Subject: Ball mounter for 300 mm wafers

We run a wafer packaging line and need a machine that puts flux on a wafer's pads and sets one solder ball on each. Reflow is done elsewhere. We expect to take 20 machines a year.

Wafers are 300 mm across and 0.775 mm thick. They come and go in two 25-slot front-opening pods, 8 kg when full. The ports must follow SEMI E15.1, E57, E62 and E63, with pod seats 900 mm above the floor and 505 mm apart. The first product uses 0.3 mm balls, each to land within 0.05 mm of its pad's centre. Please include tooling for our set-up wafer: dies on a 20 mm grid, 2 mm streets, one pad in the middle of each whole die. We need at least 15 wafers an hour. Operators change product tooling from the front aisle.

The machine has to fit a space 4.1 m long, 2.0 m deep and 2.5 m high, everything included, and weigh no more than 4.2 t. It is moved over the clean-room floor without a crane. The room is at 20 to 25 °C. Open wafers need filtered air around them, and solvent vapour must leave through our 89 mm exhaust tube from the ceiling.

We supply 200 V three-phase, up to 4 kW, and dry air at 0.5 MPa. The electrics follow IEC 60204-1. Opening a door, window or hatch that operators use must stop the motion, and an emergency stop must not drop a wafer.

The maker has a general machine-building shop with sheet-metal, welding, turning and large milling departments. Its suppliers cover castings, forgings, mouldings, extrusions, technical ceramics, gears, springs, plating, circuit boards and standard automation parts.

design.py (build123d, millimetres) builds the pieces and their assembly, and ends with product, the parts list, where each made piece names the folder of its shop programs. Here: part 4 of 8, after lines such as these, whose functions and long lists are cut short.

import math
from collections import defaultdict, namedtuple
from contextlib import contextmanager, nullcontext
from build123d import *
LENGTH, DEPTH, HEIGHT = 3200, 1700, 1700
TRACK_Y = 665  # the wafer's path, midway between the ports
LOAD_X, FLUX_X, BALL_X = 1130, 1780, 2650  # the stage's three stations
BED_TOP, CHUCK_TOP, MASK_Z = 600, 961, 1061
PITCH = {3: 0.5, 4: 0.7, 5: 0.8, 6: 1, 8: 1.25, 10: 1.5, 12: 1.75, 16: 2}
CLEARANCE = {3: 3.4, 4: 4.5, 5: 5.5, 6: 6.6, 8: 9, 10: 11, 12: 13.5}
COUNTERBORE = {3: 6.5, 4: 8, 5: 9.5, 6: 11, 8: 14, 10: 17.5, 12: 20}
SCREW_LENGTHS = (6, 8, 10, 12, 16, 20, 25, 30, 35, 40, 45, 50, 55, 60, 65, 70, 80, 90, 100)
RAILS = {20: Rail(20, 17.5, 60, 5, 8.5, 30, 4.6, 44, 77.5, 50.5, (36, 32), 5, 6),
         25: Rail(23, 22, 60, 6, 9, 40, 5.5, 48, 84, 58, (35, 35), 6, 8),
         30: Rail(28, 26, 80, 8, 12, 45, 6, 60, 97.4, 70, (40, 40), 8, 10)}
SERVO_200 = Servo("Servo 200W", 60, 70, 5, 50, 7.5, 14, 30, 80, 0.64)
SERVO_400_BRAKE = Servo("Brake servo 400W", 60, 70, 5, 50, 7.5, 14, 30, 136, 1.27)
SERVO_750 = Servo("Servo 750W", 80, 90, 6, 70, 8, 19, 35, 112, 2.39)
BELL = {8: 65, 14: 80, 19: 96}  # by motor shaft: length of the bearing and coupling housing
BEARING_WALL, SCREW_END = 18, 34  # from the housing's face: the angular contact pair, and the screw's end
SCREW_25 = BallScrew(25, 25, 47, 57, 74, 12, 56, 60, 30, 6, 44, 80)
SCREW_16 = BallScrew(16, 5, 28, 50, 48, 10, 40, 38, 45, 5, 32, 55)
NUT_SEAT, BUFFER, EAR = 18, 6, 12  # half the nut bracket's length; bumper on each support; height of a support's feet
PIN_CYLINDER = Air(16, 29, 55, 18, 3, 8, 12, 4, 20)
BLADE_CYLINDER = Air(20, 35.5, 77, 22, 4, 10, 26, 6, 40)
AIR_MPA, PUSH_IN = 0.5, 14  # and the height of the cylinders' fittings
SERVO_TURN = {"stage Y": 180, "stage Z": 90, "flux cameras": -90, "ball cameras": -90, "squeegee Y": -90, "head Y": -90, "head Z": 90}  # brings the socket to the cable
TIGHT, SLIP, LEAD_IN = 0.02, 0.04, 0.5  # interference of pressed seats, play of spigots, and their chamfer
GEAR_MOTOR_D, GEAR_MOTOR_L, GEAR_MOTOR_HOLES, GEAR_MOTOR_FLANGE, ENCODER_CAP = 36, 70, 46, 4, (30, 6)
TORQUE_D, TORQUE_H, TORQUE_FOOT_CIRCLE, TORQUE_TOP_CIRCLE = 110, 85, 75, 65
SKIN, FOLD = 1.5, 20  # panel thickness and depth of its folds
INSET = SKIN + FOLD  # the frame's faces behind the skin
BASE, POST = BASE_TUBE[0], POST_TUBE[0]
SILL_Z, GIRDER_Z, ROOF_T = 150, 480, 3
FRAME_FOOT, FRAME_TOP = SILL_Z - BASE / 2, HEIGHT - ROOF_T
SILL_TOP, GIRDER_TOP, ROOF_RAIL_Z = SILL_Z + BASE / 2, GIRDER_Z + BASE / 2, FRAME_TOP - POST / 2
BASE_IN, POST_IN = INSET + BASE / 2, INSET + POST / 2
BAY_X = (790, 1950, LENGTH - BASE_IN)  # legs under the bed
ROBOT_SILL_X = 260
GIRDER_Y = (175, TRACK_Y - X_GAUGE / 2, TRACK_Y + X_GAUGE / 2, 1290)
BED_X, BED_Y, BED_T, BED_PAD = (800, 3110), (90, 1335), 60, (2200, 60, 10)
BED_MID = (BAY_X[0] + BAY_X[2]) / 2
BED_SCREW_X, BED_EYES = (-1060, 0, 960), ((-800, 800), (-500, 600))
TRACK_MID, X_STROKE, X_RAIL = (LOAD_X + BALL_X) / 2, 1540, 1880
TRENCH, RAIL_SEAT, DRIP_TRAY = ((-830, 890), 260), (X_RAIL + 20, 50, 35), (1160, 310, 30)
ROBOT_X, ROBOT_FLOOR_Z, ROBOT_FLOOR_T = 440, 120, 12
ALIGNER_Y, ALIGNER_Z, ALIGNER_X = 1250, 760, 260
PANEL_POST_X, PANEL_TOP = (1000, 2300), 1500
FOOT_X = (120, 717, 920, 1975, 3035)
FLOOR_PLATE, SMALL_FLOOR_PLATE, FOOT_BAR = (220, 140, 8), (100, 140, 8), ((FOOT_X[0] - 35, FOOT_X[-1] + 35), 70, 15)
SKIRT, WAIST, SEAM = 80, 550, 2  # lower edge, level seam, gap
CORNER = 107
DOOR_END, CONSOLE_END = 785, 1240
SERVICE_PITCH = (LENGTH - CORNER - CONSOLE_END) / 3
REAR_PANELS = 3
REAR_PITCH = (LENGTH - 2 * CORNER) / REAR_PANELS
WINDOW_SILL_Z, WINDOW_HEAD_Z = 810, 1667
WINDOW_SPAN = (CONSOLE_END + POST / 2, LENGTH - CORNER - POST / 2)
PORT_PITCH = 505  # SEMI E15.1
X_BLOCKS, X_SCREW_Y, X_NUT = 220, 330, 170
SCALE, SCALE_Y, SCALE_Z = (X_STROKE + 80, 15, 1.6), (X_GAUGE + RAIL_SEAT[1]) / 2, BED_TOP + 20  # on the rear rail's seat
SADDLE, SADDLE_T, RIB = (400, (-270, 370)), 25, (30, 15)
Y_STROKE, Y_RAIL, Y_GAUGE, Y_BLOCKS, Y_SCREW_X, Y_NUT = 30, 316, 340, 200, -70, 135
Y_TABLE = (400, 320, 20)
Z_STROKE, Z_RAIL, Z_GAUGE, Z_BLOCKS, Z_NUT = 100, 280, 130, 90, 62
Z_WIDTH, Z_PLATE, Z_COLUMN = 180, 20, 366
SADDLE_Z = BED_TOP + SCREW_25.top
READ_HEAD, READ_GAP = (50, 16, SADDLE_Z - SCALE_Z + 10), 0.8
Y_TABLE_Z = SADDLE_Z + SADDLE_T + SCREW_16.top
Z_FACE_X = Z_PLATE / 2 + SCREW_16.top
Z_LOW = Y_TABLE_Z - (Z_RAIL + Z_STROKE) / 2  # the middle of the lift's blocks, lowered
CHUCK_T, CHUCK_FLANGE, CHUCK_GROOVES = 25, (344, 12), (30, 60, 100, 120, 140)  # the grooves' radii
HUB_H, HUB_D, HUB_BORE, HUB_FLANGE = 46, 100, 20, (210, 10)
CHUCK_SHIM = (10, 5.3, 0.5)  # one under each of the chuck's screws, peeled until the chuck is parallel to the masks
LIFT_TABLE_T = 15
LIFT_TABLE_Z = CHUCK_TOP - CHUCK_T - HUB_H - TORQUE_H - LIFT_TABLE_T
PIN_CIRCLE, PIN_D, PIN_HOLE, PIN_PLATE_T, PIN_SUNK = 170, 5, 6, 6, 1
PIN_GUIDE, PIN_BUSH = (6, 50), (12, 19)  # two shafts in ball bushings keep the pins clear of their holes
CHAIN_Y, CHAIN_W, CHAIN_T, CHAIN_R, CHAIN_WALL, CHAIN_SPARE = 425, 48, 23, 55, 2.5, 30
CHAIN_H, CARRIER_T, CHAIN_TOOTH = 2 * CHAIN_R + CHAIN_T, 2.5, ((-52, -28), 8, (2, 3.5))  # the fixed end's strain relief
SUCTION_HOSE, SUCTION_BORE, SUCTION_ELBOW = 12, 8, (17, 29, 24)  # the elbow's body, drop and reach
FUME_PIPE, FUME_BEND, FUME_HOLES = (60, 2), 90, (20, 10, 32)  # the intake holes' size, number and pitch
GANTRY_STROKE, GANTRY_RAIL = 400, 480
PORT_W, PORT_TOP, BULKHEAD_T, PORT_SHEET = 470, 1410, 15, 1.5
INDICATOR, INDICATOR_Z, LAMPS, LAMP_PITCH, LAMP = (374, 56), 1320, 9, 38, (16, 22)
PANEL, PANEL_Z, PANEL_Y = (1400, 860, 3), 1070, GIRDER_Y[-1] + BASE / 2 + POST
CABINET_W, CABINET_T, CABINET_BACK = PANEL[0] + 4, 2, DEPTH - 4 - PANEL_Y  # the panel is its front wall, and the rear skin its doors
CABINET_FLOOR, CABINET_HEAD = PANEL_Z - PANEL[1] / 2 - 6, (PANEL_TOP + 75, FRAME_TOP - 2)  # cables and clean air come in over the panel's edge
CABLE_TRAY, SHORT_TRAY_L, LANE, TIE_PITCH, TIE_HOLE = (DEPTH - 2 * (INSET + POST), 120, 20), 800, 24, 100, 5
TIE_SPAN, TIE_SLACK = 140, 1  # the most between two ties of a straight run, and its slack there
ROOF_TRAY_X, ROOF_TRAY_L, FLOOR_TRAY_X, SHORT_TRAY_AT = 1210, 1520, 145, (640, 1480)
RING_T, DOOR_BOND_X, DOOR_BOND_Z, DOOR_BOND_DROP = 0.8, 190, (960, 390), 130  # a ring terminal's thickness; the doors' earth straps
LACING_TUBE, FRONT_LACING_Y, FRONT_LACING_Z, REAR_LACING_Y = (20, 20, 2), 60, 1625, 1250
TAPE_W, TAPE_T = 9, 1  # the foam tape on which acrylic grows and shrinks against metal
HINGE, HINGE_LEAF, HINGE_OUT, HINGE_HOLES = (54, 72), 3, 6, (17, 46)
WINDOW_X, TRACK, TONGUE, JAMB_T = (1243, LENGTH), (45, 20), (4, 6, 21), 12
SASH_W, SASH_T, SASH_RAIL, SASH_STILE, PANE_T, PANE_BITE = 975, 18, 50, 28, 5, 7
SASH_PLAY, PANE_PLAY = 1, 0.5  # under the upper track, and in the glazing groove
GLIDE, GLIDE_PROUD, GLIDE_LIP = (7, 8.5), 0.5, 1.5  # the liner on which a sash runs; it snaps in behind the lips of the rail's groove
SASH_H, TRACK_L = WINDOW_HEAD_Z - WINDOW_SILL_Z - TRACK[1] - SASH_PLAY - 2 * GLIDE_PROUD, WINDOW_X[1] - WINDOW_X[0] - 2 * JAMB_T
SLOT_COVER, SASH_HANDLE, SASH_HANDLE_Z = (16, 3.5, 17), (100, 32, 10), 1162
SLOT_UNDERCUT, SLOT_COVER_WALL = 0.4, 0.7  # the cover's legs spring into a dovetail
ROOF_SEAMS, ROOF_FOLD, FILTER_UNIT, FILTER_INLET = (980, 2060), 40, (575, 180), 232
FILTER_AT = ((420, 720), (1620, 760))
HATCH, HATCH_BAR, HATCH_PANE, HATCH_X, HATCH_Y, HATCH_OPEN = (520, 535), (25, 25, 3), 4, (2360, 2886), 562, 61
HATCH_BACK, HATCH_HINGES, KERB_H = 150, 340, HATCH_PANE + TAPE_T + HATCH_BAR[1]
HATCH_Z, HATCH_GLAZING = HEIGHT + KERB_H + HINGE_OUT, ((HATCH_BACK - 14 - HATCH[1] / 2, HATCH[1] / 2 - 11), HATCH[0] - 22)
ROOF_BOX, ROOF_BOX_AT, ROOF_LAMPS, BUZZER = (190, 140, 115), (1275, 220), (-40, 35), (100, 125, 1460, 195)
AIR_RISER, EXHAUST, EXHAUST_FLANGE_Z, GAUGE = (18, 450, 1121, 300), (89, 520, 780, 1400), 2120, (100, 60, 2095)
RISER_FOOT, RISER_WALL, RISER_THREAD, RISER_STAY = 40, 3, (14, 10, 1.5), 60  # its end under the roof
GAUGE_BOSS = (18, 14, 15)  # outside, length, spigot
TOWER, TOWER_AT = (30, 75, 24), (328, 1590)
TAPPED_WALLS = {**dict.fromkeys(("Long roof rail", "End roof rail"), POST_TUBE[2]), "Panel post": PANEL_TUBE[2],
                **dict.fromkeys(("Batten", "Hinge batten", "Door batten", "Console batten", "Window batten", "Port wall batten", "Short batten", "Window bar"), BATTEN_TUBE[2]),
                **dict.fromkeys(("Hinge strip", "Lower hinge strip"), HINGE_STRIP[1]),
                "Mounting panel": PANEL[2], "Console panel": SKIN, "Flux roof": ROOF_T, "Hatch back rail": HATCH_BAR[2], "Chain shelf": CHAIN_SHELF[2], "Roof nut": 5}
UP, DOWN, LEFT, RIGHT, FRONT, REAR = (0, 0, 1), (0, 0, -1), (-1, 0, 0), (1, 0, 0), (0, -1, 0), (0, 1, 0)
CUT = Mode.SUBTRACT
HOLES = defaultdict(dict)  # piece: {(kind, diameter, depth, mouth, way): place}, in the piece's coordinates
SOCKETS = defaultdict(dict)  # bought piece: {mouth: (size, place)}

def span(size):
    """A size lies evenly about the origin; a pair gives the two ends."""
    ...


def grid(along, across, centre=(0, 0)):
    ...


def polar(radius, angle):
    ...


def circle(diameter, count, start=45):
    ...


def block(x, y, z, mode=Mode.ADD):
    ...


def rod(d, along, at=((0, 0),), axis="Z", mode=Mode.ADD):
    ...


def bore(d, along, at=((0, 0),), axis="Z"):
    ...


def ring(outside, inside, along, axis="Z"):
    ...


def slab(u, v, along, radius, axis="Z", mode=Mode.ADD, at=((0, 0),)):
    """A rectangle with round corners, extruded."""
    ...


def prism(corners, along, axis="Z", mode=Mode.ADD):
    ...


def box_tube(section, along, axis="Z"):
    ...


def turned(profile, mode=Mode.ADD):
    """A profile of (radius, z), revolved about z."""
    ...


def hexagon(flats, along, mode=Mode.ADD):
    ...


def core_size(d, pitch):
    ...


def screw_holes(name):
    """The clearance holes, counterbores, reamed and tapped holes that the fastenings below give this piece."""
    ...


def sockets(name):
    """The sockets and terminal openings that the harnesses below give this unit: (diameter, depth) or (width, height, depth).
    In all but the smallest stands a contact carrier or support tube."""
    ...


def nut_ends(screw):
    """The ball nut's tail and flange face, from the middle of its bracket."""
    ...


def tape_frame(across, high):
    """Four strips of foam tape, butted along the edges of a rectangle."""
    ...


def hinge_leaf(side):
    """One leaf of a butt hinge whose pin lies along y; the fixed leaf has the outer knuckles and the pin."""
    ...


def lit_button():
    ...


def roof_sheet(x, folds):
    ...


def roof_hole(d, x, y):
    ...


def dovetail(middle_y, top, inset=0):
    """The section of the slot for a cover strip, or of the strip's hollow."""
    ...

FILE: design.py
def make_sash_glide():
    with BuildPart() as piece:
        side = GLIDE[0] / 2
        half = [(-GLIDE_PROUD, side), (GLIDE_LIP, side), (GLIDE_LIP, side + SLOT_UNDERCUT), (GLIDE[1], side - 0.2)]
        prism(half + [(y, -z) for y, z in half[::-1]], SASH_W, "X")
        block(SASH_W, (-GLIDE_PROUD, TONGUE[1] + 0.5), TONGUE[0] + 0.4, CUT)
    return piece.part


def make_sash_stile():  # x runs from its outer edge to the pane
    with BuildPart() as piece:
        block((0, SASH_STILE), SASH_H - 2 * SASH_RAIL, SASH_T)
        block((SASH_STILE - PANE_BITE - 1, SASH_STILE), SASH_H, PANE_T + PANE_PLAY, CUT)
        screw_holes("Sash stile")
    return piece.part


def make_sash_pane():
    with BuildPart() as piece:
        block(SASH_W - 2 * (SASH_STILE - PANE_BITE), SASH_H - 2 * (SASH_RAIL - PANE_BITE), PANE_T)
    return piece.part


def make_slot_cover():
    with BuildPart() as piece:
        prism(dovetail(0, 0), SASH_W, "X")
        prism(dovetail(0, 0, SLOT_COVER_WALL), SASH_W, "X", CUT)
    return piece.part


def make_sash_handle():
    with BuildPart() as piece:
        pitch, high, bar = SASH_HANDLE
        slab(pitch + bar, (-high, high), bar, 14, "X")
        slab(pitch - bar, (-high, high - bar), bar, 5, "X", CUT)
        block(bar, 2 * pitch, (-high, 0), CUT)
        screw_holes("Sash handle")
    return piece.part


def make_loader_roof():
    with BuildPart() as piece:
        roof_sheet((SKIN + 0.5, ROOF_SEAMS[0] - 0.5), (1,))
        roof_hole(FILTER_INLET, *FILTER_AT[0])
        roof_hole(FUME_PIPE[0] + 2, *EXHAUST[2:])
        screw_holes("Loader roof")
    return piece.part


def make_flux_roof():
    with BuildPart() as piece:
        roof_sheet((ROOF_SEAMS[0] + 0.5, ROOF_SEAMS[1] - 0.5), (0, 1))
        roof_hole(FILTER_INLET, *FILTER_AT[1])
        roof_hole(AIR_RISER[0], *AIR_RISER[2:])
        screw_holes("Flux roof")
    return piece.part


def make_ball_roof():
    with BuildPart() as piece:
        roof_sheet((ROOF_SEAMS[1] + 0.5, LENGTH - INSET), (0,))
        slab(HATCH[0] - 60, (80 - DEPTH / 2, HATCH_Y - 35 - DEPTH / 2), (-ROOF_T, 0), 10, mode=CUT, at=[(x, 0) for x in HATCH_X])
        screw_holes("Ball roof")
    return piece.part


def make_filter_unit():
    with BuildPart() as piece:
        block(FILTER_UNIT[0], FILTER_UNIT[0], (-FILTER_UNIT[1], 0))
        block(FILTER_UNIT[0] - 40, FILTER_UNIT[0] - 40, (-FILTER_UNIT[1], 5 - FILTER_UNIT[1]), CUT)
        for r in range(30, FILTER_INLET // 2, 18):  # inlet guard
            turned([(r, -12), (r + 14, -12), (r + 14, 0), (r, 0)], CUT)
        screw_holes("Filter unit")
        sockets("Filter unit")
    return piece.part


def make_hatch_kerb():
    with BuildPart() as piece:
        block(HATCH_X[1] - HATCH_X[0] + HATCH[0], HATCH_BAR[0], (0, KERB_H))
        screw_holes("Hatch kerb")
    return piece.part


def make_hatch_rail():
    with BuildPart() as piece:
        box_tube(HATCH_BAR, HATCH[0] - 2 * HATCH_BAR[0], "Y")
    return piece.part


def make_hatch_back_rail():
    with BuildPart() as piece:
        box_tube((HATCH_BACK, *HATCH_BAR[1:]), HATCH[0] - 2 * HATCH_BAR[0], "Y")
        screw_holes("Hatch back rail")
    return piece.part


def make_hatch_stile():
    with BuildPart() as piece:
        box_tube(HATCH_BAR, HATCH[1] - 1.5, "X")
    return piece.part


def make_hatch_pane():
    with BuildPart() as piece:
        block(*HATCH_GLAZING, (-HATCH_PANE, 0))
    return piece.part


def make_hatch_pane_tape():
    with BuildPart() as piece:
        tape_frame(*HATCH_GLAZING)
    return piece.part


def make_hatch_hinge_fixed_leaf():
    with BuildPart() as piece:
        hinge_leaf(-1)
        screw_holes("Hatch hinge fixed leaf")
    return piece.part


def make_hatch_hinge_moving_leaf():
    with BuildPart() as piece:
        hinge_leaf(1)
        screw_holes("Hatch hinge moving leaf")
    return piece.part


def make_hatch_stop():  # its slope lies along the raised hatch; about the hinge line
    with BuildPart() as piece:
        (ay, az), (by, bz), foot = polar(1, 180 - HATCH_OPEN), polar(24, 90 - HATCH_OPEN), -HINGE_OUT - KERB_H
        prism([(45, foot), (170, foot), (170, 200, 30), (430 * ay + by + 50, 430 * az + bz + 25, 20), (430 * ay + by, 430 * az + bz), (by, bz)], 10, "X")
        bore(22, 10, [(-20, 270), (-75, 330), (60, 210)], "X")
        screw_holes("Hatch stop")
    return piece.part


def make_hatch_buffer():
    with BuildPart() as piece:
        block(300, 30, (0, 30))
    return piece.part


def make_ioniser_control():
    with BuildPart() as piece:
        slab(*ROOF_BOX[:2], (0, ROOF_BOX[2]), 4)
        block(ROOF_BOX[0] + 36, 60, (0, 2))
        bore(16, (-ROOF_BOX[1] / 2, 16 - ROOF_BOX[1] / 2), [(x, 50) for x in ROOF_LAMPS], "Y")
        screw_holes("Ioniser control")
        sockets("Ioniser control")
    return piece.part


def make_ioniser_run_lamp():
    with BuildPart() as piece:
        lit_button()
    return piece.part


def make_ioniser_fault_lamp():
    with BuildPart() as piece:
        lit_button()
    return piece.part


def make_alarm_sounder():
    with BuildPart() as piece:
        turned([(0, -16), (8, -16), (8, 0), (BUZZER[0] / 2, 0), (BUZZER[0] / 2, BUZZER[1] - 6), (BUZZER[0] / 2 - 6, BUZZER[1]), (0, BUZZER[1])])
    return piece.part


def make_roof_nut():
    with BuildPart() as piece:
        hexagon(22, (-5, 0))
        screw_holes("Roof nut")
    return piece.part


def make_tower_stem():
    with BuildPart() as piece:
        turned([(0, -16), (8, -16), (8, 0), (TOWER[0] / 2, 0), (TOWER[0] / 2, TOWER[1]), (0, TOWER[1])])
    return piece.part


def make_tower_green_tier():
    with BuildPart() as piece:
        rod(TOWER[0], (TOWER[1], TOWER[1] + TOWER[2]))
    return piece.part


def make_tower_amber_tier():
    with BuildPart() as piece:
        rod(TOWER[0], (TOWER[1] + TOWER[2], TOWER[1] + 2 * TOWER[2]))
    return piece.part


def make_tower_red_tier():
    with BuildPart() as piece:
        rod(TOWER[0], (TOWER[1] + 2 * TOWER[2], TOWER[1] + 3 * TOWER[2] + 4))
        fillet(piece.edges().sort_by(Axis.Z)[-1], 4)
    return piece.part


def make_air_riser():  # dry air comes down from the ceiling
    with BuildPart() as piece:
        ring(AIR_RISER[0], AIR_RISER[0] - 2 * RISER_WALL, (-RISER_FOOT, AIR_RISER[1]))
        screw_holes("Air riser")
    return piece.part


def make_riser_fitting():
    with BuildPart() as piece:
        hexagon(19, (-10, 0))
        rod(RISER_THREAD[0], (0, RISER_THREAD[1]))
        rod(15, (-28, 0))
        bore(8, (-28, -10))
        bore(6, (-10, RISER_THREAD[1]))
    return piece.part


def make_exhaust_duct():  # the fume pipe ends in it; the fab's duct holds its upper end
    with BuildPart() as piece:
        ring(EXHAUST[0], EXHAUST[0] - 4, (0, EXHAUST[1]))
        screw_holes("Exhaust duct")
    return piece.part


def make_exhaust_flange():
    with BuildPart() as piece:
        ring(EXHAUST[0] + 36, EXHAUST[0] + 0.1, (0, 8))
        bore(6.6, (0, 8), circle(EXHAUST[0] + 20, 6, 0))
    return piece.part


def duct_boss(outside, length, spigot):
    turned([(0, -length - 3), (spigot / 2 - 0.05, -length - 3), (spigot / 2 - 0.05, -length), (outside / 2, -length), (outside / 2, -0.5), (outside / 2 - 0.5, 0), (0, 0)])


def make_gauge_boss():
    with BuildPart() as piece:
        duct_boss(*GAUGE_BOSS)
        screw_holes("Gauge boss")
    return piece.part


def make_exhaust_gauge():
    with BuildPart() as piece:
        turned([(0, GAUGE_BOSS[1] - 9), (5, GAUGE_BOSS[1] - 9), (5, GAUGE_BOSS[1]), (9, GAUGE_BOSS[1]), (9, 40), (GAUGE[0] / 2 - 4, 40), (GAUGE[0] / 2 - 4, 30 + GAUGE[1]), (GAUGE[0] / 2, 30 + GAUGE[1]), (GAUGE[0] / 2, 40 + GAUGE[1]), (GAUGE[0] / 2 - 6, 40 + GAUGE[1]), (GAUGE[0] / 2 - 6, 36 + GAUGE[1]), (0, 36 + GAUGE[1])])
    return piece.part


def make_exhaust_gauge_dial():
    with BuildPart() as piece:
        rod(GAUGE[0] - 12, (36 + GAUGE[1], 38 + GAUGE[1]))
    return piece.part


# ---- Placing, fastening and joints: the fit_ functions run in the order of assembly ----
PLACES, THREADS = defaultdict(list), defaultdict(dict)
PLACE_OF, BODY_OF, SCREWS, BONDS = {}, {}, {}, {}
ORDER, JOINS, JOINTS, STOPS, COUPLES, LOOPS, DRIVES, TOOLS = ([] for _ in range(8))


def at(x=0, y=0, z=0, facing=UP, along=None):
    """A place whose z points the way it faces; on an upright face its y points up unless `along` gives its x."""
    along = along or (RIGHT if facing in (UP, DOWN) else Vector(UP).cross(Vector(facing)))
    return Plane((x, y, z), x_dir=along, z_dir=facing).location


def spot(place, x=0, y=0, z=0):
    return [round(v, 4) + 0.0 for v in (place * Pos(x, y, z)).position]


def heading(place, way=UP):
    return [round(v, 6) + 0.0 for v in (place * Pos(*way)).position - place.position]


def piece_of(copy):
    return copy.rpartition("-")[0]


def new(name, place, body):
    PLACES[name].append(place)
    copy = f"{name}-{len(PLACES[name])}"
    PLACE_OF[copy], BODY_OF[copy] = place, body
    return copy


def step(names, way, travel=None):
    ORDER.append({"put": list(names), "from": list(way), "travel": travel or 120})
    return names


def join(copy, how, *others):
    JOINS.extend([copy, other, how] for other in others)


def put(name, place, body="frame", way=UP, travel=None, **joins):
    """One copy, brought in from `way` in its own coordinates; weld=[...], glue=[...] and the like name its joins."""
    copy = new(name, place, body)
    step([copy], heading(place, way), travel)
    for how, others in joins.items():
        join(copy, how, *others)
    return copy


def put_unit(place, parts, way=UP, travel=None):
    """The parts of one bought unit, {piece: body}, in one step."""
    return step([new(name, place, body) for name, body in parts.items()], heading(place, way), travel)


@contextmanager
def group(name, way=UP, travel=None):
    """A sub-assembly that is built on the bench and then fitted."""
    first = len(ORDER)
    yield
    ORDER[first:] = [{"group": name, "steps": ORDER[first:]}]
    step(["@" + name], way, travel)


def hole(copy, place, kind, diameter, depth):
    own = PLACE_OF[copy].inverse() * place
    HOLES[piece_of(copy)][kind, diameter, depth, tuple(round(v, 2) for v in spot(own)), tuple(round(v, 3) for v in heading(own, DOWN))] = own


def thread(copy, place, d, depth, male=False, pitch=None):
    own, pitch = PLACE_OF[copy].inverse() * place, pitch or PITCH[d]
    THREADS[piece_of(copy)][tuple(round(v, 2) for v in spot(own))] = {"male": male, "d": d, "pitch": pitch, "from": spot(own),
                                                                       "to": spot(own, z=-min(depth, TAPPED_WALLS.get(piece_of(copy), depth)))}
    if not male:
        hole(copy, place, "tapped", d, depth)
        hole(copy, place, "core", core_size(d, pitch), depth + 2 * pitch)


def screw_in(copy, into, place, d, length, pitch=None):
    """A piece's own stud, screwed into the face at `place`."""
    thread(copy, place, d, length, True, pitch)
    thread(into, place, d, length + max(2, 2 * (pitch or PITCH[d])), False, pitch)


def screw_name(head, d, length):
    """Screws that are too short to stretch are bought with a locking patch."""
    name = f"{head} screw M{d}x{length}" + " with nylon patch" * (head != "Set" and length <= 2.5 * d)
    SCREWS[name] = head, d, length
    return name


def screws(d, face, points, grip, through, into, sink=0, bite=None, head="Cap", travel=None, coarse=False):
    """Screws into the tapped face at `face`. They clamp `grip` of the copies `through`, in counterbores `sink` deep;
    holes that lie far apart are `coarse`."""
    length = max(n for n in SCREW_LENGTHS if n <= grip + (bite or 2 * d))
    names = []
    for point in points:
        mouth = face * Pos(*point)
        names.append(new(screw_name(head, d, length), mouth * Pos(0, 0, grip), BODY_OF[into]))
        thread(into, mouth, d, length - grip + max(2, 2 * PITCH[d]))
        for copy in through:
            hole(copy, mouth * Pos(0, 0, grip), "clearance", d + 1.5 if coarse else CLEARANCE[d], grip)
        if sink:
            hole(through[0], mouth * Pos(0, 0, grip + sink), "counterbore", COUNTERBORE[d if head == "Cap" else d + 1], sink)
    return step(names, heading(face), travel or length + sink + 2)


def set_screw(hub, flat, wall, d=4, length=6):
    """A set screw, with removable thread locker, through a hub's wall onto the shaft's flat at `flat`."""
    thread(hub, flat * Pos(0, 0, wall), d, wall + 1)
    return put(screw_name("Set", d, length), flat * Pos(0, 0, length), BODY_OF[hub], glue=[hub])


def earth_screw(copy, face):
    """A screw of its own for a bond's ring terminal. Gives the screw."""
    return screws(4, face, [(0, 0)], RING_T, [], copy, bite=8)[0]


def joint(name, kind, on, moves, place, way=UP, limits=None, **more):
    JOINTS.append({"name": name, "type": kind, "on": on, "moves": moves, "at": spot(place), "axis": heading(place, way), **({"range": list(limits)} if limits else {}), **more})


def stops(name, limits, *pairs):
    STOPS.extend({"joint": name, "at": limit, "between": list(pair)} for limit, pair in zip(limits, pairs * 2))


def drive(name, by, rated, peak, speed, brake=False):
    DRIVES.append({"joint": name, "by": list(by), "rated": round(rated, 2), "peak": round(peak, 2), "speed": speed, "brake": brake})


def sense(place):
    """1 if the x of this place points along the machine's +x, +y or +z, which is how every screw axis counts; else -1."""
    return math.copysign(1, sum(heading(place, RIGHT)))


def screw_axis(name, on, moves, place, stroke, drawn, *pairs):
    """A slide along the x of `place`, which stands `drawn` from mid-stroke, and the pairs that meet at its ends."""
    limits = [sense(place) * (end - drawn) + 0.0 for end in span(stroke)]
    joint(name, "slide", on, moves, place, (sense(place), 0, 0), sorted(limits))
    stops(name, limits, *pairs)


def fit_servo(name, motor, bell, housing, screw, nut, lead, speed):
    """Coupling and servo on a ball screw; `bell` lies on the axis at the bearing housing's face, its x toward the motor."""
    rotor, fixed = BODY_OF[screw], BODY_OF[housing]
    coupling = put(f"Coupling {motor.shaft}", bell * at(BEARING_WALL + 2, facing=RIGHT), rotor, clamp=[screw])
    case, shaft = put_unit(bell * at(BELL[motor.shaft], facing=LEFT, along=UP) * Rot(0, 0, SERVO_TURN.get(name, 0)), {f"{motor.name} case": fixed, f"{motor.name} shaft": rotor}, DOWN)
    screws(motor.screw, bell * at(BELL[motor.shaft], facing=RIGHT), circle(motor.circle, 2 if motor.square == 40 else 4), motor.flange, [case], housing)
    join(coupling, "clamp", shaft)
    joint(rotor, "hinge", fixed, rotor, bell, (-sense(bell), 0, 0))
    COUPLES.append({"follows": rotor, "drive": name, "ratio": 360 / lead, "between": [screw, nut], "unit": True})
    thrust = round(0.9 * 2 * math.pi * motor.torque * 1000 / lead)
    drive(name, (case, shaft), thrust, 3 * thrust, speed, motor.name.startswith("Brake"))


def fit_slide(name, kind, slide, stroke, motor, place, base, moves, drawn, speed):
    """A ball screw slide on `base`, its middle at `place`, its carriage `drawn` from there. Gives the carriage and its top."""
    half = (stroke + slide.slider) / 2
    body = new(f"{kind} body", place, BODY_OF[base])
    screw = new(f"{kind} screw", place * Pos(0, 0, slide.axis), f"{name} screw")
    carriage = new(f"{kind} carriage", place * Pos(drawn, 0, 0), moves)
    screw_axis(name, BODY_OF[base], moves, place * Pos(drawn, 0, slide.axis), stroke, drawn, (carriage, body))
    with group(f"{name} slide", heading(place), 60):
        step([body, screw, carriage], heading(place))
        fit_servo(name, motor, place * Pos(half, 0, slide.axis), body, screw, carriage, slide.lead, speed)
    feet = [x if abs(x - drawn) > slide.slider / 2 + 5 else drawn - math.copysign(slide.slider / 2 + 10, x) for x in span(2 * half - 20)]
    screws(slide.foot_screw, place, grid(tuple(feet), 2 * slide.foot_y), slide.floor / 2 - 0.5, [body], base, slide.floor / 2 + 0.5, bite=9, travel=60)
    return carriage, place * Pos(drawn, 0, slide.top)


def fit_rail(kind, size, length, place, base, moves, blocks):
    """A profile rail; its blocks are run on from the end. The long ones bear a fiftieth of their rating: every second hole takes a screw, the others a flush cap."""
    rail, bar = RAILS[size], put(f"{kind} rail", place, BODY_OF[base])
    pitch = rail.pitch * (2 if length >= GANTRY_RAIL else 1)
    count = (length - 20) // pitch + 1
    screws(rail.screw, place, [((k - (count - 1) / 2) * pitch, 0) for k in range(count)], rail.high - rail.sink, [bar], base, rail.sink)
    return step([new(f"{kind} block", place * Pos(x, 0, 0), moves) for x in blocks], heading(place, RIGHT))


def bolt_blocks(size, blocks, through, grip, sink=0, head="Cap"):
    rail = RAILS[size]
    for copy in blocks:
        screws(rail.thread, PLACE_OF[copy] * Pos(0, 0, rail.top), grid(*rail.holes), grip, through, copy, sink, rail.deep, head)

def fit_cylinder(name, kind, air, place, base, moves, speed, drawn=0):
    """A compact air cylinder, its rod end against `base` and its rod `drawn` out along the z of `place`."""
    barrel, ram = step([new(f"{kind} barrel", place, BODY_OF[base]), new(f"{kind} rod", place * Pos(0, 0, drawn), moves)], heading(place, DOWN))
    limits = (-drawn, air.stroke - drawn)
    screws(air.screw, place * at(facing=DOWN), grid(air.holes, air.holes)[::3], air.body - 5, [barrel], base, 5)
    joint(name, "slide", BODY_OF[base], moves, place, UP, limits)
    stops(name, limits, (ram, barrel))
    force = round(AIR_MPA * math.pi * air.bore ** 2 / 4)
    drive(name, (barrel, ram), round(0.75 * force), force, speed, air is BLADE_CYLINDER)
    return ram


def fit_gear_motor(name, place, base, moves, limits, turned_by=0):
    """A gear motor, its flange against `base` and its shaft along the z of `place`."""
    case, shaft = new("Gear motor case", place, BODY_OF[base]), new("Gear motor shaft", place * Rot(0, 0, turned_by), moves)
    step([case, shaft], heading(place, DOWN), 30)
    screws(4, place * at(facing=DOWN), grid(GEAR_MOTOR_HOLES, 0), GEAR_MOTOR_FLANGE, [case], base)
    joint(name, "hinge", BODY_OF[base], moves, place, UP, limits)
    drive(name, (case, shaft), 2, 4, 180)
    return shaft


# Wiring: harness() opens a harness, and the functions after it fill the last one
HARNESSES = []
CORE_COLOURS = ("brown", "blue", "white", "black", "grey", "pink", "red", "violet", "green", "yellow")
SOCKET_SIZES = {"RJ45": (12, 8.5, 14), "USB-A": (12.5, 5, 9), "USB-B": (8.5, 8, 9), "HDMI": (14, 4.6, 8), "JST GH 3": (5.2, 4.4, 3),
                "JST PH 4": (10, 4.7, 4.5), "JST PH 5": (12, 4.7, 4.5), "JST PH 6": (14, 4.7, 4.5), "D-sub 9": (17, 8, 6), "D-sub 25": (39, 8, 6), "D-sub 37": (55, 8, 6), "M12": (12, 9), "M17": (17, 9)}
LINK_NETS, LOCK_NETS = ("+24V", "GND", "RS485_A", "RS485_B"), ("LOCK_M1", "LOCK_M2", "GND", "LOCKED", "FREE")
LAMP_NETS = (*(f"LAMP{k + 1}" for k in range(LAMPS)), "GND")
SEAT_NETS = tuple(net for k in (1, 2, 3) for net in ("VM", "GND", f"SEAT{k}"))
ABSOLUTE_ENCODER = ("DATA+", "DATA-")  # serial and multi-turn, so a joint knows its place at power-on
BUTTON_NETS = ("+24V", *(f"{net}{k}" for k in range(1, 8) for net in ("KEY", "LIGHT")), "GND", "", "", "", *(f"{net}{k}" for k in range(8, 15) for net in ("KEY", "LIGHT")))
FREE_LENGTHS = {  # between the holds of each harness, in the order of its runs
    "Air supply hose": (235, 440, 135),
    "Ball wall loom": (280, 285, 380, 290, 145, 275, 380, 265, 500, 145, 57, 165, 150, 140, 145),
    "Cabinet fan cable": (335, 220, 120),
    "Computer link": (315,),
    "Console loom": (475, 410, 350, 340, 330, 345, 335, 350, 440, 265),
    "Door bond": (225,),
    "Drive link": (95,),
    "Ejector hose": (70,),
    "Filter link": (295, 355),
    "Filter supply": (440, 485, 305),
    "Flux wall loom": (280, 285, 420, 285, 145, 280, 390, 265, 500, 255, 57, 255, 150, 140, 110, 110),
    "Head loom": (135, 135, 280, 285, 503, 150, 295, 255, 290, 250, 503, 89, 170, 250, 325, 135, 385, 75, 265, 125, 270, 190, 115, 70),
    "Ioniser cable": (315, 130, 300, 140),
    "Loader feed": (280, 285, 140, 140, 97, 97, 155, 260, 435, 300, 265, 440, 220, 355, 210, 440, 210, 355, 220, 150, 135, 54),
    "Lower 24 V wiring": (199, 76, 71, 71, 106, 72, 71, 71, 118, 80, 180, 120, 40, 60),
    "Lower mains wiring": (82, 81, 86, 86, 82, 81, 97, 148, 80, 138, 100, 40, 40, 60, 60, 60, 40, 115, 275),
    "Manifold hose": (70,),
    "Opener cam lead": (195, 390),
    "Port loom": (175, 145, 125, 115, 120, 122, 115, 135, 135, 125, 145, 145, 145, 110, 275, 275, 140, 210, 65, 105, 45, 85, 95, 74, 145, 105, 90, 98, 345, 460, 115, 95, 150, 145, 120, 135, 145),
    "Robot loom": (280, 285, 125, 125, 125, 140, 95, 150, 110, 460, 340, 180, 310, 335, 340, 295, 150, 150, 81, 140, 278, 215, 515, 285, 390, 321, 72, 70, 175, 309, 365, 360),
    "Roof loom": (455, 295, 290, 170, 135, 160, 150, 185),
    "Safety loom": (390, 440, 395, 150, 145, 185, 150, 120, 150, 150, 150, 120, 120, 120),
    "Second earth": (290,),
    "Servo bus": (550,),
    "Small motor bus": (105,),
    "Squeegee loom": (125, 125, 505, 95, 335, 280, 160, 120, 285, 275, 110, 135, 160, 340, 272, 292, 110, 135, 160, 345, 150, 140, 280, 110, 110, 110, 285, 140, 855, 80, 360, 130, 305, 115, 125, 145),
    "Stage X lead": (390, 175, 125, 140, 145),
    "Stage loom": (280, 285, 280, 110, 106, 305, 125, 120, 1063, 150, 150, 145, 195, 115, 125, 125, 135, 150, 250, 140, 375, 68, 275, 255, 145, 125, 265, 160, 140, 425, 80, 130, 425, 85, 105),
    "Suction hose": (960,),
    "Supply cable": (2550, 290, 290, 290, 290, 410, 465, 425, 340),
    "Touch pad cord": (455, 315),
    "Trap air hose": (290, 175, 315),
    "Upper 24 V wiring": (91, 187, 137, 59, 60, 59, 60, 59, 60, 59, 53, 106, 106, 91, 80, 100, 60, 40, 80, 80, 100, 240, 60, 80),
    "Upper mains wiring": (101, 101, 106, 106, 101, 101, 116, 84, 116, 59, 60, 59, 60, 59, 60, 134, 40, 40, 60, 40, 40, 20, 60, 60, 40, 80, 20),
    "Valve cable": (350,),
}


def motor_nets(name, feedback=("ANGLE",)):
    """A gear motor reports its output's absolute angle on one line; the others name their encoder's lines."""
    return f"{name}_M1", f"{name}_M2", "+5V", "GND", *(f"{name}_{line}" for line in feedback)


def sensor_nets(name):
    return "VM", "GND", name


def harness(name, after=None):
    """It is laid right after the copy `after`, or the one that was put last."""
    HARNESSES.append({"name": name, "after": after or ORDER[-1]["put"][-1], "ends": {}, "holds": {}, "runs": [], "wires": [], "cables": []})


def end(label, **entry):
    HARNESSES[-1]["ends"][label] = entry
    return label


def plug(label, copy, by, own, **more):
    """An end on a bought unit, which gets its socket; `own` lies on the unit, with z out of the mouth and x along the pins."""
    family, *numbers = by.split()
    size = (float(numbers[0]) * int(numbers[1]) + 0.5, 3 * float(numbers[0]), 8) if family == "pluggable" else SOCKET_SIZES.get(by) or SOCKET_SIZES.get(family)
    if size:
        SOCKETS[piece_of(copy)][tuple(spot(own))] = size, own
    place = PLACE_OF[copy] * own
    row = list(Vector(heading(place)).cross(Vector(more["exit"]))) if "exit" in more else heading(place, RIGHT)
    return end(label, on=copy, by=by, at=spot(place), out=heading(place), row=row, **more)


def gear_motor_plug(label, case, **more):
    return plug(label, case, "JST PH 5", at(z=-GEAR_MOTOR_L - ENCODER_CAP[1], facing=DOWN), **more)


def stud_ring(label, copy):
    return plug(label, copy, "ring M6", at(z=3, facing=REAR, along=UP))


def screw_ring(label, screw, out):
    return end(label, on=screw, by="ring M4", at=spot(PLACE_OF[screw], z=-RING_T), out=list(out), row=heading(PLACE_OF[screw]))


def terminals(label, copy, own, pins):
    """Ferrules in a unit's terminals: {pin: its place along the x of `own`}."""
    for x in pins.values():
        SOCKETS[piece_of(copy)][tuple(spot(own, x))] = (4.5, 8), own * Pos(x, 0, 0)
    centre = own * Pos(sum(pins.values()) / len(pins), 0, 0)
    return plug(label, copy, "ferrule", centre, pins={str(pin): spot(PLACE_OF[copy] * own, x) for pin, x in pins.items()})


def hold(point, along, **how):
    """A tie (tie=copy), an adhesive mount (by="glue", on=copy) or a loose breakout."""
    holds = HARNESSES[-1]["holds"]
    holds[f"h{len(holds) + 1}"] = {**how, "at": list(point), "along": list(along)}
    return f"h{len(holds)}"


def mount(copy, point, along, **more):
    return hold(point, along, by="glue", on=copy, **more)


def bridge(copy, face, bundle, width=14, thick=BULKHEAD_T, **more):
    """A tie through two holes in a plate; the bundle lies on `face` along its x."""
    for y in span(width):
        hole(copy, face * Pos(0, y, 0), "clearance", TIE_HOLE, thick)
    return hold(spot(face, z=bundle / 2 + 0.5), heading(face, RIGHT), tie=copy, **more)


def spaced(first, last):
    """Places for ties, from one to the other."""
    count = math.ceil(abs(last - first) / TIE_SPAN)
    return [round(first + (last - first) * k / count) for k in range(count + 1)]


def along_face(*ties):
    """Ties on one flat face, with adhesive mounts on the fair curve between those that lie far apart."""
    row = [ties[0]]
    for pair in zip(ties, ties[1:]):
        first, second = (HARNESSES[-1]["holds"][label] for label in pair)
        gap = Vector(second["at"]) - Vector(first["at"])
        ways = [Vector(tie["along"]) * math.copysign(1, gap.dot(Vector(tie["along"]))) for tie in (first, second)]
        curve = Edge.make_spline([Vector(first["at"]), Vector(second["at"])], ways)
        count = math.ceil(curve.length / TIE_SPAN)
        row += [mount(first.get("tie") or first["on"], [round(v, 1) for v in curve @ (k / count)], [round(v, 2) + 0.0 for v in curve % (k / count)]) for k in range(1, count)]
        row.append(pair[1])
    return row


def straight(*labels):
    """The free length between two ties of a straight run, or None."""
    first, second = (HARNESSES[-1]["holds"].get(label if isinstance(label, str) else None, {}) for label in labels)
    if all("tie" in tie or "on" in tie for tie in (first, second)):
        gap = Vector(second["at"]) - Vector(first["at"])
        if gap.length <= TIE_SPAN and all(gap.cross(Vector(tie["along"])).length < 4 for tie in (first, second)):
            return round(gap.length + TIE_SLACK, 0)


def run(*via, **more):
    """Ends, holds and points in turn; each stretch that isn't straight gets the next of the harness's free lengths."""
    runs, stations = HARNESSES[-1]["runs"], []
    used = sum(isinstance(item, int) for earlier in runs for item in earlier["via"])
    lengths = iter(FREE_LENGTHS.get(HARNESSES[-1]["name"].rstrip(" 0123456789"), ())[used:])
    for item, following in zip(via, via[1:]):
        stations += [item, straight(item, following) or next(lengths, 0)] if isinstance(item, str) else [list(item)]
    runs.append({"via": [*stations, via[-1]], **more})


def wires(size, amps, nets, first, first_pins, second, second_pins):
    for net, a, b in zip(nets, first_pins, second_pins):
        colour = "green-yellow" if net.endswith("PE") else "black" if net[0] == "L" else "white" if net == "GND" else "blue"
        HARNESSES[-1]["wires"].append([net, f"{first}.{a}", f"{second}.{b}", f"{size} mm2 {colour}", 0 if net == "PE" else amps])


def fine_wires(size, amps, nets, first, second, start=1):
    """Loose fine-stranded wires, of which the first two carry `amps`."""
    for k, net in enumerate(nets):
        HARNESSES[-1]["wires"].append([net, f"{first}.{start + k}", f"{second}.{k + 1}", f"{size} flex {CORE_COLOURS[k]}", amps if k < 2 else 0.01])


def bond(first, second, size):
    HARNESSES[-1]["wires"].append(["PE", f"{first}.1", f"{second}.1", f"{size} mm2 flex green-yellow", 0])


def cable(kind, d, first, second, nets=(), amps=0.05, start=1, loaded=2):
    """Its cores go from pin `start` on at the first end to pin 1 on at the second, and the first `loaded` carry `amps`. Without nets it is ready-made."""
    cores = [[net, str(start + k), str(1 + k), "green-yellow" if net == "PE" else CORE_COLOURS[k % 10], 0 if net == "PE" else amps if k < loaded else 0.01] for k, net in enumerate(nets) if net]
    HARNESSES[-1]["cables"].append({"kind": kind, "d": d, "from": first, "to": second, **({"cores": cores} if cores else {"amps": amps})})


def hose(first, second, d=4, of="PU"):
    bores = {3: 2, 4: 2.5, 6: 4, 8: 5, SUCTION_HOSE: SUCTION_BORE}
    HARNESSES[-1]["cables"].append({"kind": f"{of} hose {d}x{bores[d]}", "d": d, "from": first, "to": second})


def push_in(label, copy, own, d):
    SOCKETS[piece_of(copy)][tuple(spot(own))] = (d, d + 8), own
    return plug(label, copy, "fitting", own)


def made(stock, **more):
    return {"material": stock[0], "finish": stock[1], **more}


def bought(name, grams, finish="steel", material="steel", **more):
    return {"bought": name, "grams": grams, "finish": finish, "material": material, **more}


def foam_tape(grams):
    return bought(f"double-sided foam tape {TAPE_W} x {TAPE_T}, off the roll", grams, "clear", "foam")


def standard(name):
    return {"bought": name}


PAINTED = "mild steel S235", "#d8d6cf paint"
PLATED = "mild steel S235", "nickel"
POLISHED = "stainless steel 304", "polished stainless steel"
STAINLESS = "stainless steel 304", "stainless steel"
HARDENED = "stainless steel 420", "stainless steel"
FOIL = "stainless spring steel 301", "stainless steel"
ALUMINIUM = "aluminium 6061-T6", "anodised aluminium"
PROFILE = "aluminium 6063-T6", "anodised aluminium"
IVORY_SHEET = "aluminium 5052-H32", "#e9e8e4 paint"
IVORY_PLATE = "aluminium 6061-T6", "#e9e8e4 paint"
SMOKED = "acrylic", "#1d1a28 plastic"
CLEAR = "acrylic", "clear"
BOARD = "FR4", "green plastic"

BATTENS = {}


def on_wall(wall, along, z=0, inward=0):
    """A place on one of the four outer faces, `along` the product's x or y."""
    x, y = {FRONT: (along, 0), REAR: (along, DEPTH), LEFT: (0, along), RIGHT: (LENGTH, along)}[wall]
    return at(x, y, z, wall) * Pos(0, 0, -inward)


def fit_frame():
    sides = (BASE_IN, DEPTH - BASE_IN)
    sills = [put("Long sill", at(LENGTH / 2, sides[0], SILL_Z))]
    cross = {x: put("Cross member", at(x, DEPTH / 2, SILL_Z), weld=sills) for x in (BASE_IN, ROBOT_SILL_X, *BAY_X)}
    sills.append(put("Long sill", at(LENGTH / 2, sides[1], SILL_Z), weld=cross.values()))
    put("Robot floor", at(ROBOT_X, TRACK_Y, ROBOT_FLOOR_Z), weld=[cross[ROBOT_SILL_X], cross[BAY_X[0]]])
    bars = {y: put("Foot bar", at(0, y, FRAME_FOOT, DOWN), weld=[sill]) for y, sill in zip(sides, sills)}
    tops = []
    for y, sill in zip(sides, sills):
        legs = [put("Base leg", at(x, y, SILL_TOP), weld=[sill]) for x in BAY_X]
        tops.append(put("Base top rail", at(BED_MID, y, GIRDER_Z), weld=legs))
    ends = [put("Cross member", at(x, DEPTH / 2, GIRDER_Z), weld=tops) for x in BAY_X[::2]]
    for y in GIRDER_Y:
        legs = [put("Base leg", at(BAY_X[1], y, SILL_TOP), weld=[cross[BAY_X[1]]])] if y != GIRDER_Y[0] else []
        girder = put("Bed girder", at(BED_MID, y, GIRDER_Z), weld=ends + legs)
        put("Bed pad", at(BED_MID, y, GIRDER_TOP), weld=[girder])
    for x in PANEL_POST_X:
        put("Panel post", at(x, GIRDER_Y[-1] + (BASE + POST) / 2, GIRDER_Z - BASE / 2), weld=[girder])
    post = put("Aligner post", at(ALIGNER_X, ALIGNER_Y, SILL_TOP), weld=[cross[ROBOT_SILL_X]])
    put("Aligner shelf", at(ALIGNER_X, ALIGNER_Y, ALIGNER_Z), weld=[post])
    cabinet = at(sum(PANEL_POST_X) / 2, PANEL_Y)
    cheeks = [put("Cabinet side", cabinet * Pos(x, 0, 0), weld=tops[1:]) for x in span(CABINET_W + CABINET_T)]
    roof, corners = [], {}
    for y, sill, top in zip((POST_IN, DEPTH - POST_IN), sills, tops):
        posts = [put("Loader post", at(POST_IN, y, SILL_TOP), weld=[sill])]
        posts += [put("Process post", at(x, y, GIRDER_TOP), weld=[top]) for x in (DOOR_END + 3 + POST / 2, LENGTH - POST_IN)]
        corners[LEFT, y], corners[RIGHT, y] = posts[:1], posts[-1:]
        roof.append(put("Long roof rail", at(LENGTH / 2, y, ROOF_RAIL_Z), weld=posts))
    roof += [put("End roof rail", at(x, DEPTH / 2, ROOF_RAIL_Z), weld=roof) for x in (POST_IN, LENGTH - POST_IN)]
    join(roof[1], "weld", *cheeks)
    put("Cabinet floor", cabinet * Pos(0, 0, CABINET_FLOOR), weld=[*cheeks, "Panel post-1", "Panel post-2"])
    put("Cabinet head", cabinet, way=FRONT, weld=cheeks)
    put("Cable tray", at(FLOOR_TRAY_X, DEPTH / 2, SILL_TOP, UP, REAR), weld=sills)
    put("Short cable tray", at(*SHORT_TRAY_AT, SILL_TOP), weld=[cross[ROBOT_SILL_X], cross[BAY_X[0]]])
    put("Loader lacing bar", at(0, FRONT_LACING_Y, FRONT_LACING_Z), way=FRONT, weld=["Loader post-1", "Process post-1"])
    put("Process lacing bar", at(0, FRONT_LACING_Y, FRONT_LACING_Z), way=FRONT, weld=["Process post-1", "Process post-2"])

    rails = dict(zip((FRONT, REAR, LEFT, RIGHT), zip([*sills, cross[BASE_IN], cross[BAY_X[2]]], roof)))
    for name, wall, places in (("Hinge batten", FRONT, [CORNER - POST / 2]),
                               ("Door batten", FRONT, [DOOR_END + 3 + POST / 2]),
                               ("Console batten", FRONT, [CONSOLE_END]),
                               ("Window batten", FRONT, [LENGTH - CORNER]),
                               ("Short batten", FRONT, [CONSOLE_END + k * SERVICE_PITCH for k in (1, 2)]),
                               ("Batten", REAR, [CORNER + k * REAR_PITCH for k in range(REAR_PANELS + 1)]),
                               ("Batten", RIGHT, [POST_IN, DEPTH / 2, DEPTH - POST_IN]),
                               ("Port wall batten", LEFT, [POST_IN, DEPTH - POST_IN]),
                               ("Port post", LEFT, [TRACK_Y + k * PORT_PITCH for k in (-1, 0, 1)])):
        for along in places:
            behind = corners.get((wall, along), rails[wall])
            BATTENS[wall, along] = put(name, on_wall(wall, along, FRAME_FOOT, SKIN + FOLD / 2), weld=behind[:1 if name == "Short batten" else 2])
    jambs = [BATTENS[FRONT, CONSOLE_END], BATTENS[FRONT, LENGTH - CORNER]]
    for z, others in ((WINDOW_SILL_Z, ["Short batten-1", "Short batten-2"]), (WINDOW_HEAD_Z, roof[:1])):
        put("Window bar", on_wall(FRONT, sum(WINDOW_SPAN) / 2, z, SKIN + FOLD / 2), weld=jambs + others)
    for x, y, bar in ((x, y, bar) for y, bar in bars.items() for x in FOOT_X):
        face = at(x, y, FRAME_FOOT - FOOT_BAR[2], DOWN)
        foot = put("Levelling foot", at(x, y, FLOOR_PLATE[2]), way=DOWN)
        thread(foot, PLACE_OF[foot] * Pos(0, 0, 135), 16, 100, male=True)
        thread(bar, face, 16, FOOT_BAR[2])
        put("Floor plate" if x > DOOR_END else "Small floor plate", at(x, y), way=DOWN, rests=[foot])  # it lies on the floor, and the foot stands on it
    for side in (-1, 1):
        x = BAY_X[1] + side * (DRIP_TRAY[0] + SEAM) / 2
        put("Drip tray", at(x, TRACK_Y, SILL_TOP), way=RIGHT, travel=LENGTH - x + DRIP_TRAY[0] / 2 + 20, rests=[cross[BAY_X[1]], cross[BAY_X[1 + side]]])
    with group("bed"):
        bed = put("Bed", at(TRACK_MID, TRACK_Y, BED_TOP))
        for point in grid(*BED_EYES):  # for lifting eyes
            thread(bed, PLACE_OF[bed] * Pos(*point), 16, 32)
        for y in GIRDER_Y[1:3]:
            put("Rail seat", at(TRACK_MID, y, BED_TOP), weld=[bed])
    for k, y in enumerate(GIRDER_Y, 1):
        points = [(x, 0) for x in (BED_SCREW_X[::2] if k in (2, 3) else BED_SCREW_X)]
        screws(12, at(BED_MID, y, BED_TOP - BED_T), points, BED_T - 17, [bed], f"Bed pad-{k}", 17, bite=12)


fit_frame()


def fit_ball_screw(name, screw, stroke, motor, place, base, moves, drawn, speed):
    """Screw, supports and servo on `base`; `place` lies under the nut bracket at mid-stroke. Gives the bracket."""
    kind, fixed, (tail, face) = name[0].upper() + name[1:], BODY_OF[base], nut_ends(screw)
    near, far = place * Pos(face + stroke / 2 + BUFFER, 0, 0), place * Pos(tail - stroke / 2 - BUFFER, 0, 0)
    middle = place * Pos(drawn, 0, screw.axis)
    with group(f"{name} screw set", heading(place)):
        shaft, nut = step([new(f"{kind} screw", place * Pos(0, 0, screw.axis), f"{name} screw"), new(f"{kind} nut", middle, moves)], UP)
        bracket = put(f"Nut bracket {screw.d}", middle, moves, LEFT)
        screws(screw.screw, middle * at(NUT_SEAT, facing=RIGHT), grid(*polar(screw.circle, screw.angle)), screw.flange_t, [nut], bracket)
        bell, free = put(f"Fixed support {screw.d}", near, fixed, RIGHT), put(f"Free support {screw.d}", far, fixed, LEFT)
    screws(6, near, grid((12, BELL[motor.shaft] - 12), motor.square + 16), EAR, [bell], base, bite=13)
    screws(6, far, grid(0, screw.nut + 24, (-10, 0)), EAR, [free], base, bite=13)
    screw_axis(name, fixed, moves, middle, stroke, drawn, (nut, free), (nut, bell))
    fit_servo(name, motor, near * Pos(0, 0, screw.axis), bell, shaft, nut, screw.lead, speed)
    return bracket


def bolt_bracket(screw, bracket, table, grip, sink):
    screws(6, PLACE_OF[bracket] * Pos(0, 0, screw.top - screw.axis), grid(0, screw.flange - 12, (-6, 0)), grip, [table], bracket, sink)


def fit_chain(name, place, base):
    chain = put(name, place, BODY_OF[base])
    screws(4, place, grid(0, 30, (-15, 0)), CHAIN_WALL, [chain], base, bite=6)


def fit_stage():
    blocks = []
    for k, y in enumerate(GIRDER_Y[1:3], 1):
        blocks += fit_rail("Stage X", 30, X_RAIL, at(TRACK_MID, y, BED_TOP + RAIL_SEAT[2]), f"Rail seat-{k}", "saddle", [LOAD_X - TRACK_MID + x for x in span(X_BLOCKS)])
    bracket = fit_ball_screw("stage X", SCREW_25, X_STROKE, SERVO_750, at(TRACK_MID + X_NUT, TRACK_Y + X_SCREW_Y, BED_TOP), "Bed-1", "saddle", LOAD_X - TRACK_MID, 400)
    put("Stage scale", at(TRACK_MID, TRACK_Y + SCALE_Y, SCALE_Z, REAR), travel=10, glue=["Rail seat-2"])
    fit_chain("Stage drag chain", at(TRACK_MID, TRACK_Y + CHAIN_Y, BED_TOP, along=LEFT), "Bed-1")
    stage = at(LOAD_X, TRACK_Y)
    with group("saddle"):
        saddle, under = put("Saddle", stage * at(z=SADDLE_Z), "saddle"), stage * at(0, SCALE_Y + SCALE[2] + READ_GAP + READ_HEAD[1] / 2, SADDLE_Z)
        screws(4, under, grid(READ_HEAD[0] - 14, 0), SADDLE_T - 10, [saddle], put("Scale read head", under, "saddle", DOWN), 10, 10)
        hole(saddle, under * Pos(0, 0, SADDLE_T), "clearance", 10, SADDLE_T)
    bolt_blocks(30, blocks, [saddle], SADDLE_T - 10, 10)
    bolt_bracket(SCREW_25, bracket, saddle, SADDLE_T - 7, 7)
    top = stage * at(z=SADDLE_Z + SADDLE_T)
    carrier = put("Chain carrier", top * Pos(0, SADDLE[1][1], 0), "saddle")
    screws(4, PLACE_OF[carrier], grid(18, 0, (18, -20)), CARRIER_T, [carrier], saddle)
    blocks = []
    for x in span(Y_GAUGE):
        blocks += fit_rail("Stage Y", 25, Y_RAIL, top * at(x, 0, RIB[1], along=FRONT), saddle, "Y table", span(Y_BLOCKS))
    bracket = fit_ball_screw("stage Y", SCREW_16, Y_STROKE, SERVO_200, top * at(Y_SCREW_X, -Y_NUT, along=FRONT), saddle, "Y table", 0, 50)
    with group("stage lift"):
        face = stage * at(Z_FACE_X, 0, Y_TABLE_Z, LEFT, DOWN)
        column, lift_blocks = put("Z column", face, "Y table"), []
        for y in span(Z_GAUGE):
            lift_blocks += fit_rail("Stage Z", 25, Z_RAIL, face * Pos(Z_RAIL / 2, y, RIB[1]), column, "lift table", [Z_STROKE / 2 + x for x in span(Z_BLOCKS)])
        lift_bracket = fit_ball_screw("stage Z", SCREW_16, Z_STROKE, SERVO_400_BRAKE, face * Pos(Z_RAIL / 2 + Z_NUT, 0, 0), column, "lift table", Z_STROKE / 2, 100)
        ram = put("Z ram", stage * at(Z_PLATE / 2, 0, Z_LOW, LEFT, DOWN), "lift table")
        bolt_blocks(25, lift_blocks, [ram], Z_PLATE - 7, 7)
        bolt_bracket(SCREW_16, lift_bracket, ram, Z_PLATE - 7, 7)
        table = put("Y table", stage * at(z=Y_TABLE_Z), "Y table")
        screws(8, PLACE_OF[table], [(Z_FACE_X + Z_PLATE / 2, y) for y in (-70, 0, 70)], Y_TABLE[2] - 9, [table], column, 9)
    bolt_blocks(25, blocks, [table], Y_TABLE[2] - 7, 7)
    bolt_bracket(SCREW_16, bracket, table, Y_TABLE[2] - 7, 7)
    with group("theta motor"):
        lift = put("Lift table", stage * at(z=LIFT_TABLE_Z), "lift table")
        seat = PLACE_OF[lift] * Pos(0, 0, LIFT_TABLE_T)
        stator, rotor = put_unit(seat, {"Torque motor stator": "lift table", "Torque motor rotor": "chuck"})
        screws(5, seat * at(facing=DOWN), circle(TORQUE_FOOT_CIRCLE, 4, 0), LIFT_TABLE_T - 6, [lift], stator, 6)
    screws(8, PLACE_OF[lift], grid(0, 150), LIFT_TABLE_T, [lift], ram)
    joint("stage theta", "hinge", "lift table", "chuck", seat, UP, (-5, 5))
    drive("stage theta", (stator, rotor), 3, 9, 30)
    seat *= Pos(0, 0, TORQUE_H)
    with group("pin lifter"):
        hub = put("Theta hub", seat, "chuck")
        BONDS["stage", "work"] = earth_screw(hub, seat * at(-60, 60, 0, DOWN))
        ram = fit_cylinder("lift pins", "Pin cylinder", PIN_CYLINDER, seat * Pos(-PIN_CIRCLE / 2, 0, 0), hub, "lift pins", 50, PIN_SUNK)
        guides = [polar(PIN_CIRCLE / 2, angle) for angle in (60, -60)]
        for point, how, kind, d in zip(guides, ("press", "glue"), ("reamed", "clearance"), (PIN_BUSH[0] - TIGHT, PIN_BUSH[0] + 0.4)):  # the second is bonded in line with its shaft
            bush = put("Pin guide bush", seat * Pos(*point, HUB_FLANGE[1]), "chuck", **{how: [hub]})
            hole(hub, PLACE_OF[bush] * at(z=-HUB_FLANGE[1], facing=DOWN), kind, d, HUB_FLANGE[1])
        with group("pin plate"):
            plate = put("Pin plate", seat * Pos(0, 0, PIN_CYLINDER.reach + PIN_SUNK), "lift pins")
            for point in guides:
                guide = put("Pin guide shaft", PLACE_OF[plate] * Pos(*point, PIN_PLATE_T), "lift pins", DOWN, press=[plate])
                hole(plate, PLACE_OF[guide], "reamed", PIN_GUIDE[0] - TIGHT, PIN_PLATE_T)
        screws(PIN_CYLINDER.thread, PLACE_OF[plate], [(-PIN_CIRCLE / 2, 0)], PIN_PLATE_T, [plate], ram)
        for x, y in circle(PIN_CIRCLE, 3, 0):
            pin = put("Lift pin", PLACE_OF[plate] * Pos(x, y, PIN_PLATE_T), "lift pins")
            screw_in(pin, plate, PLACE_OF[pin], 3, 5)
    screws(5, seat, circle(TORQUE_TOP_CIRCLE, 4, 0), HUB_H - 14, [hub], rotor, 14)
    seat, feet = seat * Pos(0, 0, HUB_H), circle(HUB_D - 14, 3)
    step([new("Chuck shim", seat * Pos(*foot), "chuck") for foot in feet], UP)
    with group("chuck"):
        chuck = put("Vacuum chuck", seat, "chuck")
        fitting = put("Vacuum fitting", seat * at(0, CHUCK_GROOVES[3], 0, DOWN), "chuck")
        screw_in(fitting, chuck, PLACE_OF[fitting], 5, 4)
    screws(5, seat * Pos(0, 0, -CHUCK_SHIM[2]), feet, CHUCK_T + CHUCK_SHIM[2] - 14, [chuck], hub, 14)  # three screws don't warp the lapped face
    support = put("Mask support", seat * Pos(0, 0, CHUCK_FLANGE[1]), "chuck")
    screws(5, PLACE_OF[support], circle(CHUCK_FLANGE[0] - 20, 4), 7, [support], chuck, 7)
    put("Wafer", seat * Pos(0, 0, CHUCK_T), "lift pins", rests=[f"Lift pin-{k}" for k in (1, 2, 3)])
    TOOLS.append({"on": chuck, "at": spot(seat, z=CHUCK_T), "payload_kg": 7})  # wafer and the flux blade's 64 N


fit_stage()
